We sell silicon crystal to solar cell makers, and before they buy, their labs want to measure the crystal for themselves. I need a square silicon solar wafer sample cut from the ingot on offer, with its own clean packing. We'd send out about 2,000 a year. They go out free with our offers, so keep it cheap.

The labs put it in the nest they have for M2 pseudo-square wafers: 156.75 mm across the flats and 210 mm across the corner arcs, both ±0.25 mm, with neighbouring flats square within 0.3 degrees. It sits on a flat, insulating vacuum table. Their four-point probe has 1 mm spacing, and the plain bulk formula should be right within 2% anywhere more than 20 mm from the edge. A true carrier lifetime of 50 microseconds should read no more than 15% low. For the infrared test, the light path must be even within 2% over the sample; they polish their own spot for that. People will hold it by two opposite edges and press in the middle, say 20 N, and it mustn't break.

Packed, it has to fit our archive pockets, 185 x 185 x 6 mm, and weigh 270 g at most. Gloved hands should open and reclose the packing without tools, about 50 times, and you should see the sample without opening it. It must keep off dust and fingerprints in rooms at 15 to 30 °C. Padded shipping boxes are sorted already. We have the usual crystal grower's shop: furnaces, saws, grinding, lapping, polishing, etching, cleaning, inspection and a small machine shop. Suppliers can do film, foam, moulded and machined plastics, glass and quartz.

**Design reasoning**

## What the measurements ask of the silicon

The nest fixes the outline, so thickness is the main free size. Four demands act on it:

- **Probe.** On an insulating table, the bulk formula reads high by the factor 1 + 4 × Σ[1/√(1 + (2nt/s)²) − 1/√(4 + (2nt/s)²)], summed over n = 1, 2, 3 and so on, where s is the 1 mm probe spacing and t the thickness. The limit is 1.02.
- **Lifetime.** Carriers that reach a ground face are lost. The time constant for this is about t²/(π²D), with D about 30 cm²/s for electrons in p-type silicon. It must be long beside 50 µs.
- **Handling.** 20 N in the middle, with two opposite edges held, bends the full width.
- **Mass.** The packed sample may weigh 270 g.

## How thick to cut it

Masses include 6 g of packing. Bending stress is (20 × 156.75 / 4) / (156.75 × t² / 6).

| Thickness | Probe reads high | 50 µs reads low | Stress at 20 N | Packed mass | Result |
|---|---|---|---|---|---|
| 0.2 mm, as a production wafer | far outside the bulk case | over 90% | 750 MPa | about 17 g | breaks, and shows its faces rather than the bulk |
| 3 mm | 3.1% | 14% | 3.3 MPa | 177 g | fails on the probe |
| **4 mm** | **1.3%** | **8%** | **1.9 MPa** | **234 g** | **chosen** |
| 5 mm | 0.7% | 6% | 1.2 MPa | 291 g | too heavy |

At 4 mm the face-loss time is 0.16 cm² / (9.87 × 30 cm²/s) = 540 µs. Ground silicon carries stresses of the order of 100 MPa, so 1.9 MPa, averaged across the width, leaves ample room even if it is several times higher under a fingertip. The thickness tolerance is ±0.1 mm; at 3.9 mm the probe error is still only 1.4%.

## An outline that comes from the crystal

The slice is a 210 mm circle cut by a 156.75 mm square. Each flat is then 2 × √(105² − 78.375²) = 139.7 mm long, and each corner is set back 8.5 mm. Two pins can bear on one flat and a third on the next.

A round crystal a little over 210 mm gives this shape with four squaring cuts. The corner arcs are what remains of the round body, so they share its centre. The outline runs straight through, with no holes, pockets or notch. Nothing in the measurements needs them, and they would start cracks and hold grit.

Silicon chips at a sharp edge, and a sharp rim would also cut the packing. All 16 rim edges therefore get a 0.3 mm chamfer at 45 degrees. That leaves a 3.4 mm upright band for the pins.

## Faces: ground, not polished

The back is flat within 0.03 mm so that it seats on the vacuum table. The front is parallel to it within 0.025 mm. At worst the two add up to 0.055 mm. On a 4 mm path that is 1.4%, against the 2% allowed for infrared.

I don't rely on the wire saw for that evenness, so both faces are ground after sawing, to Ra 0.4 µm. Polishing the whole face would add cost for nothing, as the labs prepare their own infrared spot. The silicon stays bare, because a coating would come between the probe and the crystal.

## Packing that opens fifty times in a 6 mm pocket

| Packing | For | Against |
|---|---|---|
| Rigid moulded case | protects the edges | two 1 mm walls and the slice already fill 6 mm, before any clearance; needs a tool for 2,000 a year |
| Heat-sealed film bag | cheap and tight | has to be cut open, so it can't be reclosed |
| **Stock lip-and-tape film bag** | clear, thin, recloses by hand, no tooling | not airtight, no cushioning |

The bag is 0.1 mm clear LDPE, 175 mm wide and 165 mm deep inside. Half the slice's girth is 156.75 + 4 = 160.75 mm, so a 160 mm bag won't go over it. The 175 mm bag leaves about 14 mm of ease, so a gloved hand can slide the slice in.

That ease would let the slice wander once packed, so 12 mm of width is tucked under at the right. At the lower film, the remaining room is 3 mm across and 7.5 mm lengthwise. The two bottom corners are folded under too. With the slice 1 mm inside the mouth, the larger fold clears its corner arc by about 1.5 mm; a fully square slice would run into it.

## The flap and its strip

The upper film runs on past the mouth as a lip. It wraps down the front and laps 40 mm under the bag, over the whole mouth and the tuck. A resealable strip, 10 mm wide and about 145 mm long, sticks it to the lower film. The last 5 mm of the flap is dry, to peel it by. The strip stops 3 mm short of the tuck, where the flap climbs over the doubled film.

The worst steady load on the strip is the bag held mouth down. The slice weighs 0.228 kg × 9.81 = 2.2 N, and 2.2 N / 1,446 mm² is about 1.5 kPa in shear. The tape's shear rating has to come from the supplier, and the strip test must show that it holds this load without creeping, also after 50 openings.

## Making 2,000 a year without tooling

| Piece | Material | Process | What it asks of the shape |
|---|---|---|---|
| Slice | crystal silicon | crystal pulled, cropped, squared and ground as a brick; sliced by diamond wire; both faces ground; rim chamfered; washed | one convex outline right through, plain parallel faces, corner arcs about the crystal's centre |
| Sleeve with its flap | clear LDPE, 0.1 mm | bought as one stock bag | a stock size, with spare width folded away |

The brick's flats are ground to size once, so every slice from it gets the same width. Blanks come off the saw at about 4.4 mm, which leaves 0.2 mm to grind from each face. The back is ground first and then serves as the seat for the front. A form wheel trues the corner arcs and cuts both chamfers in one chucking.

The bag is ordered free of slip and antistatic additives, which could smear onto the silicon.

## From washing bench to archive

1. Wash, rinse and dry the slice. Check thickness, flatness and outline.
2. Write the lot on the empty bag, so that no ink goes on the silicon.
3. With the flap open and the bag at full width, slide the slice in with gloves until its near edge is 1 mm inside the mouth.
4. Press out the air. Tuck the spare width and the two bottom corners under.
5. Fold the flap round the mouth and over the tuck, and press the strip down.

## Check against the brief

| Target | Verdict |
|---|---|
| M2 nest: 156.75 and 210 mm, ±0.25 mm; square within 0.3° | met in the nominal sizes; tolerances to be tested on the first bricks |
| Probe within 2% | met: 1.3%, or 1.4% at the thinnest |
| 50 µs reads at most 15% low | estimated 8% low; to be tested |
| Light path even within 2% | 1.4% at the drawing limit; to be tested at inspection |
| 20 N in the middle | met: 1.9 MPa averaged across the width, more under the fingertip but far below 100 MPa |
| Pocket 185 × 185 × 6 mm | met: 161 × 164 × 4.7 mm, folds included |
| 270 g packed | met: 234 g |
| Opened without tools, about 50 times | no tools needed; strip life to be tested |
| Sample seen without opening | met: clear film |
| Dust and fingerprints kept off | film covers both faces and the mouth; dust to be tested |
| 15 to 30 °C | met: LDPE serves from about −50 to 80 °C |
| Cheap | not costed; no tooling, one made piece and one stock bag |

Weak spots I accept:

- The bag gives no protection in a fall. Outside the padded box, a dropped slice may chip or crack.
- It doesn't keep out air.
- The slice can shift a few millimetres in the bag.
- Nothing sticks the two folded corners down, and the flap holds the tuck only near the mouth. Both may need folding again at each reclosing.
- At 4 mm it won't enter wafer cassette slots, so it is loaded by hand.
- The width across the flats depends on the brick grinding, as no later step corrects it.

design.py (build123d, millimetres) builds the pieces and their assembly, and ends with product, the parts list, where each made piece names the folder of its shop programs. Its other words: bodies: what moves as one, the first standing still; joints: a tree, each at 0 in the pose drawn; after: joints that move first; holds_by: the pair that keeps a setting, or hand, or load; lifted: off the floor for this move; stops: copies that meet at the end of a range; order: each copy with the way it comes from, and how far; show: about six seconds of the product at work; comes_out: pulls right out; yearly: how many are made in a year; spec: the ratings, loads, sizes and flows of such a product; turn: leaves its place by turning; tolerances: datums, sizes and fits that matter, by piece.

FILE: design.py
from math import hypot

from build123d import *


# Slice: M2 pseudo-square, a round crystal with four flats that locate it in a nest
FLATS = 156.75
INGOT_D = 210
THICK = 4
CHAMFER = 0.3  # keeps both rims from chipping
HALF = FLATS / 2

# Sleeve: a stock lip-and-tape bag, one sheet folded behind and welded at both sides, its mouth in front
BAG_W, BAG_L = 175, 165  # inside, laid flat
FILM = 0.1
WELD = 1
GAP = 0.02  # between folded films
SLACK_LEFT, SLACK_RIGHT = 2.5, 0.5  # from each flat to the end of the room
SLACK_FRONT, SLACK_BACK = 1, 6.5
FOLD_R = 0.8  # where the film wraps the rim, and at the bottom fold
LEFT, RIGHT = -HALF - SLACK_LEFT, HALF + SLACK_RIGHT
MOUTH, BACK = -HALF - SLACK_FRONT, HALF + SLACK_BACK
EARS = [(LEFT, 6, 1), (RIGHT, 13, -1)]  # bottom corners, folded under: place, size, way inward
GIRTH = 2 * (FLATS + SLACK_RIGHT) + THICK + SLACK_LEFT + hypot(SLACK_LEFT, THICK)
TUCK = BAG_W - GIRTH / 2  # the spare width, folded under at the right
TUCK_X = RIGHT - TUCK
PLY = 2 * FILM + GAP  # height that a doubled film takes
TUCK_Z = -PLY - GAP - FILM
SLICE_Z = PLY - TUCK_Z  # over a corner, the tuck and the lower film

# Flap: the upper film's lip, folded over the mouth and the tuck and stuck to the lower film
FLAP = 40
TAPE_W, TAPE = 10, 0.05  # the bag's own resealable strip
GRIP = 5  # dry end to peel it by
RAMP = 3  # over which it climbs onto the tuck


def make_slice():
    with BuildPart() as piece:
        with BuildSketch():
            Circle(INGOT_D / 2)
            Rectangle(FLATS, FLATS, mode=Mode.INTERSECT)
        extrude(amount=THICK)
        chamfer(piece.edges().filter_by(Plane.XY), CHAMFER)
    return piece.part


def pouch(skin):
    """The room inside the sleeve; with a skin, its outside and side welds."""
    with BuildPart() as body:
        with BuildSketch(Plane.XZ.offset(-MOUTH)) as girth:  # round the slice and into the tuck
            Polygon((LEFT, 0), (RIGHT - GAP, 0), (RIGHT - GAP, -PLY), (TUCK_X, -PLY), (TUCK_X, -PLY - GAP),
                    (RIGHT, -PLY - GAP), (RIGHT, THICK), (-HALF, THICK), align=None)
            fillet(girth.vertices().sort_by_distance((RIGHT, THICK))[0], FOLD_R)
            if skin:
                offset(amount=skin, kind=Kind.INTERSECTION)
                with Locations((LEFT, 0), (TUCK_X, -PLY - GAP)):
                    Rectangle(WELD, 2 * skin, align=(Align.MAX, Align.CENTER))
        extrude(amount=MOUTH - BACK - skin)
        with BuildSketch(Plane.YZ) as length:  # the upper film falls to the bottom fold
            Polygon((MOUTH, TUCK_Z), (BACK, TUCK_Z), (BACK, FOLD_R), (HALF, THICK), (MOUTH, THICK), align=None)
            fillet(length.vertices().sort_by_distance((BACK, FOLD_R))[0], FOLD_R)
            if skin:
                offset(amount=skin, kind=Kind.INTERSECTION)
        extrude(amount=FLATS, both=True, mode=Mode.INTERSECT)
        with BuildSketch():  # creases of the corners
            for x, size, inward in EARS:
                with Locations((x, BACK)):
                    Rectangle(4 * size, hypot(size, size) + 2 * (FILM - skin), rotation=45 * inward)
        extrude(amount=2 * THICK, both=True, mode=Mode.SUBTRACT)
    return body.part


def ear(x, size, inward):
    """A bottom corner, turned under along its crease: both films as one"""
    with BuildPart() as body:
        with BuildSketch(Plane(origin=(x, BACK, -SLICE_Z))):
            Polygon((0, -size), (inward * size, -size), (inward * size, 0), align=None)
        corner = extrude(amount=SLICE_Z - FILM, dir=(0, 0, 1))
        with Locations((inward * FILM, -FILM, 2 * FILM)):
            add(corner, mode=Mode.SUBTRACT)
    return body.part


def make_sleeve():
    with BuildPart() as piece:
        add([pouch(FILM), *(ear(*corner) for corner in EARS)])
        add(pouch(0), mode=Mode.SUBTRACT)
    return piece.part


def make_sleeve_flap():
    # Its share of the spare width, doubled in with the tuck, is left out
    left, right, top = LEFT - WELD, RIGHT + FILM, THICK + FILM
    step, under = TUCK_X - WELD, -2 * FILM - TAPE
    with BuildPart() as piece:
        with BuildSketch(Plane.XZ.offset(FILM - MOUTH)) as front:
            Polygon((left, under), (step - RAMP, under), (step, TUCK_Z - FILM), (right, TUCK_Z - FILM),
                    (right, top), (-HALF - FILM, top), (left, FILM), align=None)
            fillet(front.vertices().sort_by_distance((right, top))[0], FOLD_R + FILM)
        cover = extrude(amount=-FLAP)
        with Locations((0, FILM, FILM)):  # leaves one film across the mouth and one beneath
            add(cover, mode=Mode.SUBTRACT)
        with Locations((left, MOUTH + FLAP - GRIP, -FILM)):  # adhesive strip
            Box(step - RAMP - left, TAPE_W, TAPE, align=(Align.MIN, Align.MAX, Align.MAX))
    return piece.part


if __name__ == "__main__":
    assembly = Compound(children=[
        Location((0, 0, SLICE_Z)) * make_slice(),  # Slice-1
        Location((0, 0, SLICE_Z)) * make_sleeve(),  # Sleeve-1
        Location((0, 0, SLICE_Z)) * make_sleeve_flap(),  # Sleeve flap-1
    ])

BAG = {"bought": f"LDPE lip-and-tape bag {BAG_W} x {BAG_L} x {FILM}", "material": "LDPE", "finish": "clear",
       "flexible": True}
CREASE = {"at": [0, MOUTH, SLICE_Z + THICK + FILM], "axis": [-1, 0, 0]}
OPEN = 180

product = {
    "name": "Square silicon solar wafer sample in its sleeve",
    "yearly": 2000,
    "pieces": {
        "Slice": {"folder": "slice", "material": "crystal silicon", "finish": "#40434d crystal silicon"},
        "Sleeve": {**BAG, "grams": 5.4},
        "Sleeve flap": {**BAG, "grams": 0.7},
    },
    "bodies": {"sleeve": ["Sleeve-1"], "flap": ["Sleeve flap-1"], "slice": ["Slice-1"]},
    "joints": [
        # The film's crease is the hinge, and the adhesive strip holds it shut
        {"name": "flap", "type": "hinge", "on": "sleeve", "moves": "flap", **CREASE, "range": [0, OPEN],
         "holds_by": ["Sleeve flap-1", "Sleeve-1"], "lifted": True},
        {"name": "draw", "type": "slide", "on": "sleeve", "moves": "slice", "at": [0, 0, SLICE_Z + THICK / 2],
         "axis": [0, -1, 0], "range": [0, BAG_L], "after": {"flap": OPEN}, "comes_out": True},
    ],
    "stops": [{"joint": "flap", "at": 0, "between": ["Sleeve flap-1", "Sleeve-1"]},
              {"joint": "draw", "at": 0, "between": ["Slice-1", "Sleeve-1"]}],
    "order": [
        {"put": ["Sleeve-1"]},  # the bag comes in one piece, at its full width, with its flap open
        {"put": ["Slice-1"], "from": [0, -1, 0], "travel": BAG_L},
        # The side and corners are tucked under; the flap is then folded round and pressed down
        {"put": ["Sleeve flap-1"], "turn": {**CREASE, "angle": OPEN}, "from": [0, -1, 0], "travel": FLAP},
    ],
    "show": [{"move": {"flap": OPEN}, "seconds": 1.2}, {"move": {"draw": 110}, "seconds": 1.8},
             {"move": {"draw": 0}, "seconds": 1.8}, {"move": {"flap": 0}, "seconds": 1.2}],
    "tolerances": {"Slice": {
        "general": "ISO 2768-mK",
        "datums": [[0, 0, 0], [0, -HALF, THICK / 2], [-HALF, 0, THICK / 2]],
        "features": [
            {"at": [0, 0, 0], "place": 0.015, "ra": 0.4},  # the back seats on a chuck: flat within 0.03
            {"at": [0, 0, THICK], "place": 0.1, "parallelism": 0.025, "ra": 0.4},  # the front, from the back
            {"at": [0, HALF, THICK / 2], "place": 0.25},
            {"at": [HALF, 0, THICK / 2], "place": 0.25},
            {"at": [0, 0, THICK / 2], "d": INGOT_D, "size": [-0.25, 0.25]},
        ],
    }},
    "spec": {
        "size": [161, 164, 4.7], "grams": 234, "range_c": [15, 30],
        "wafer": INGOT_D,  # diameter over the corner arcs
        "mates": [["Slice-1", "M2 pseudo-square 156.75", [0, 0, SLICE_Z], [0, 0, -1]]],
    },
}
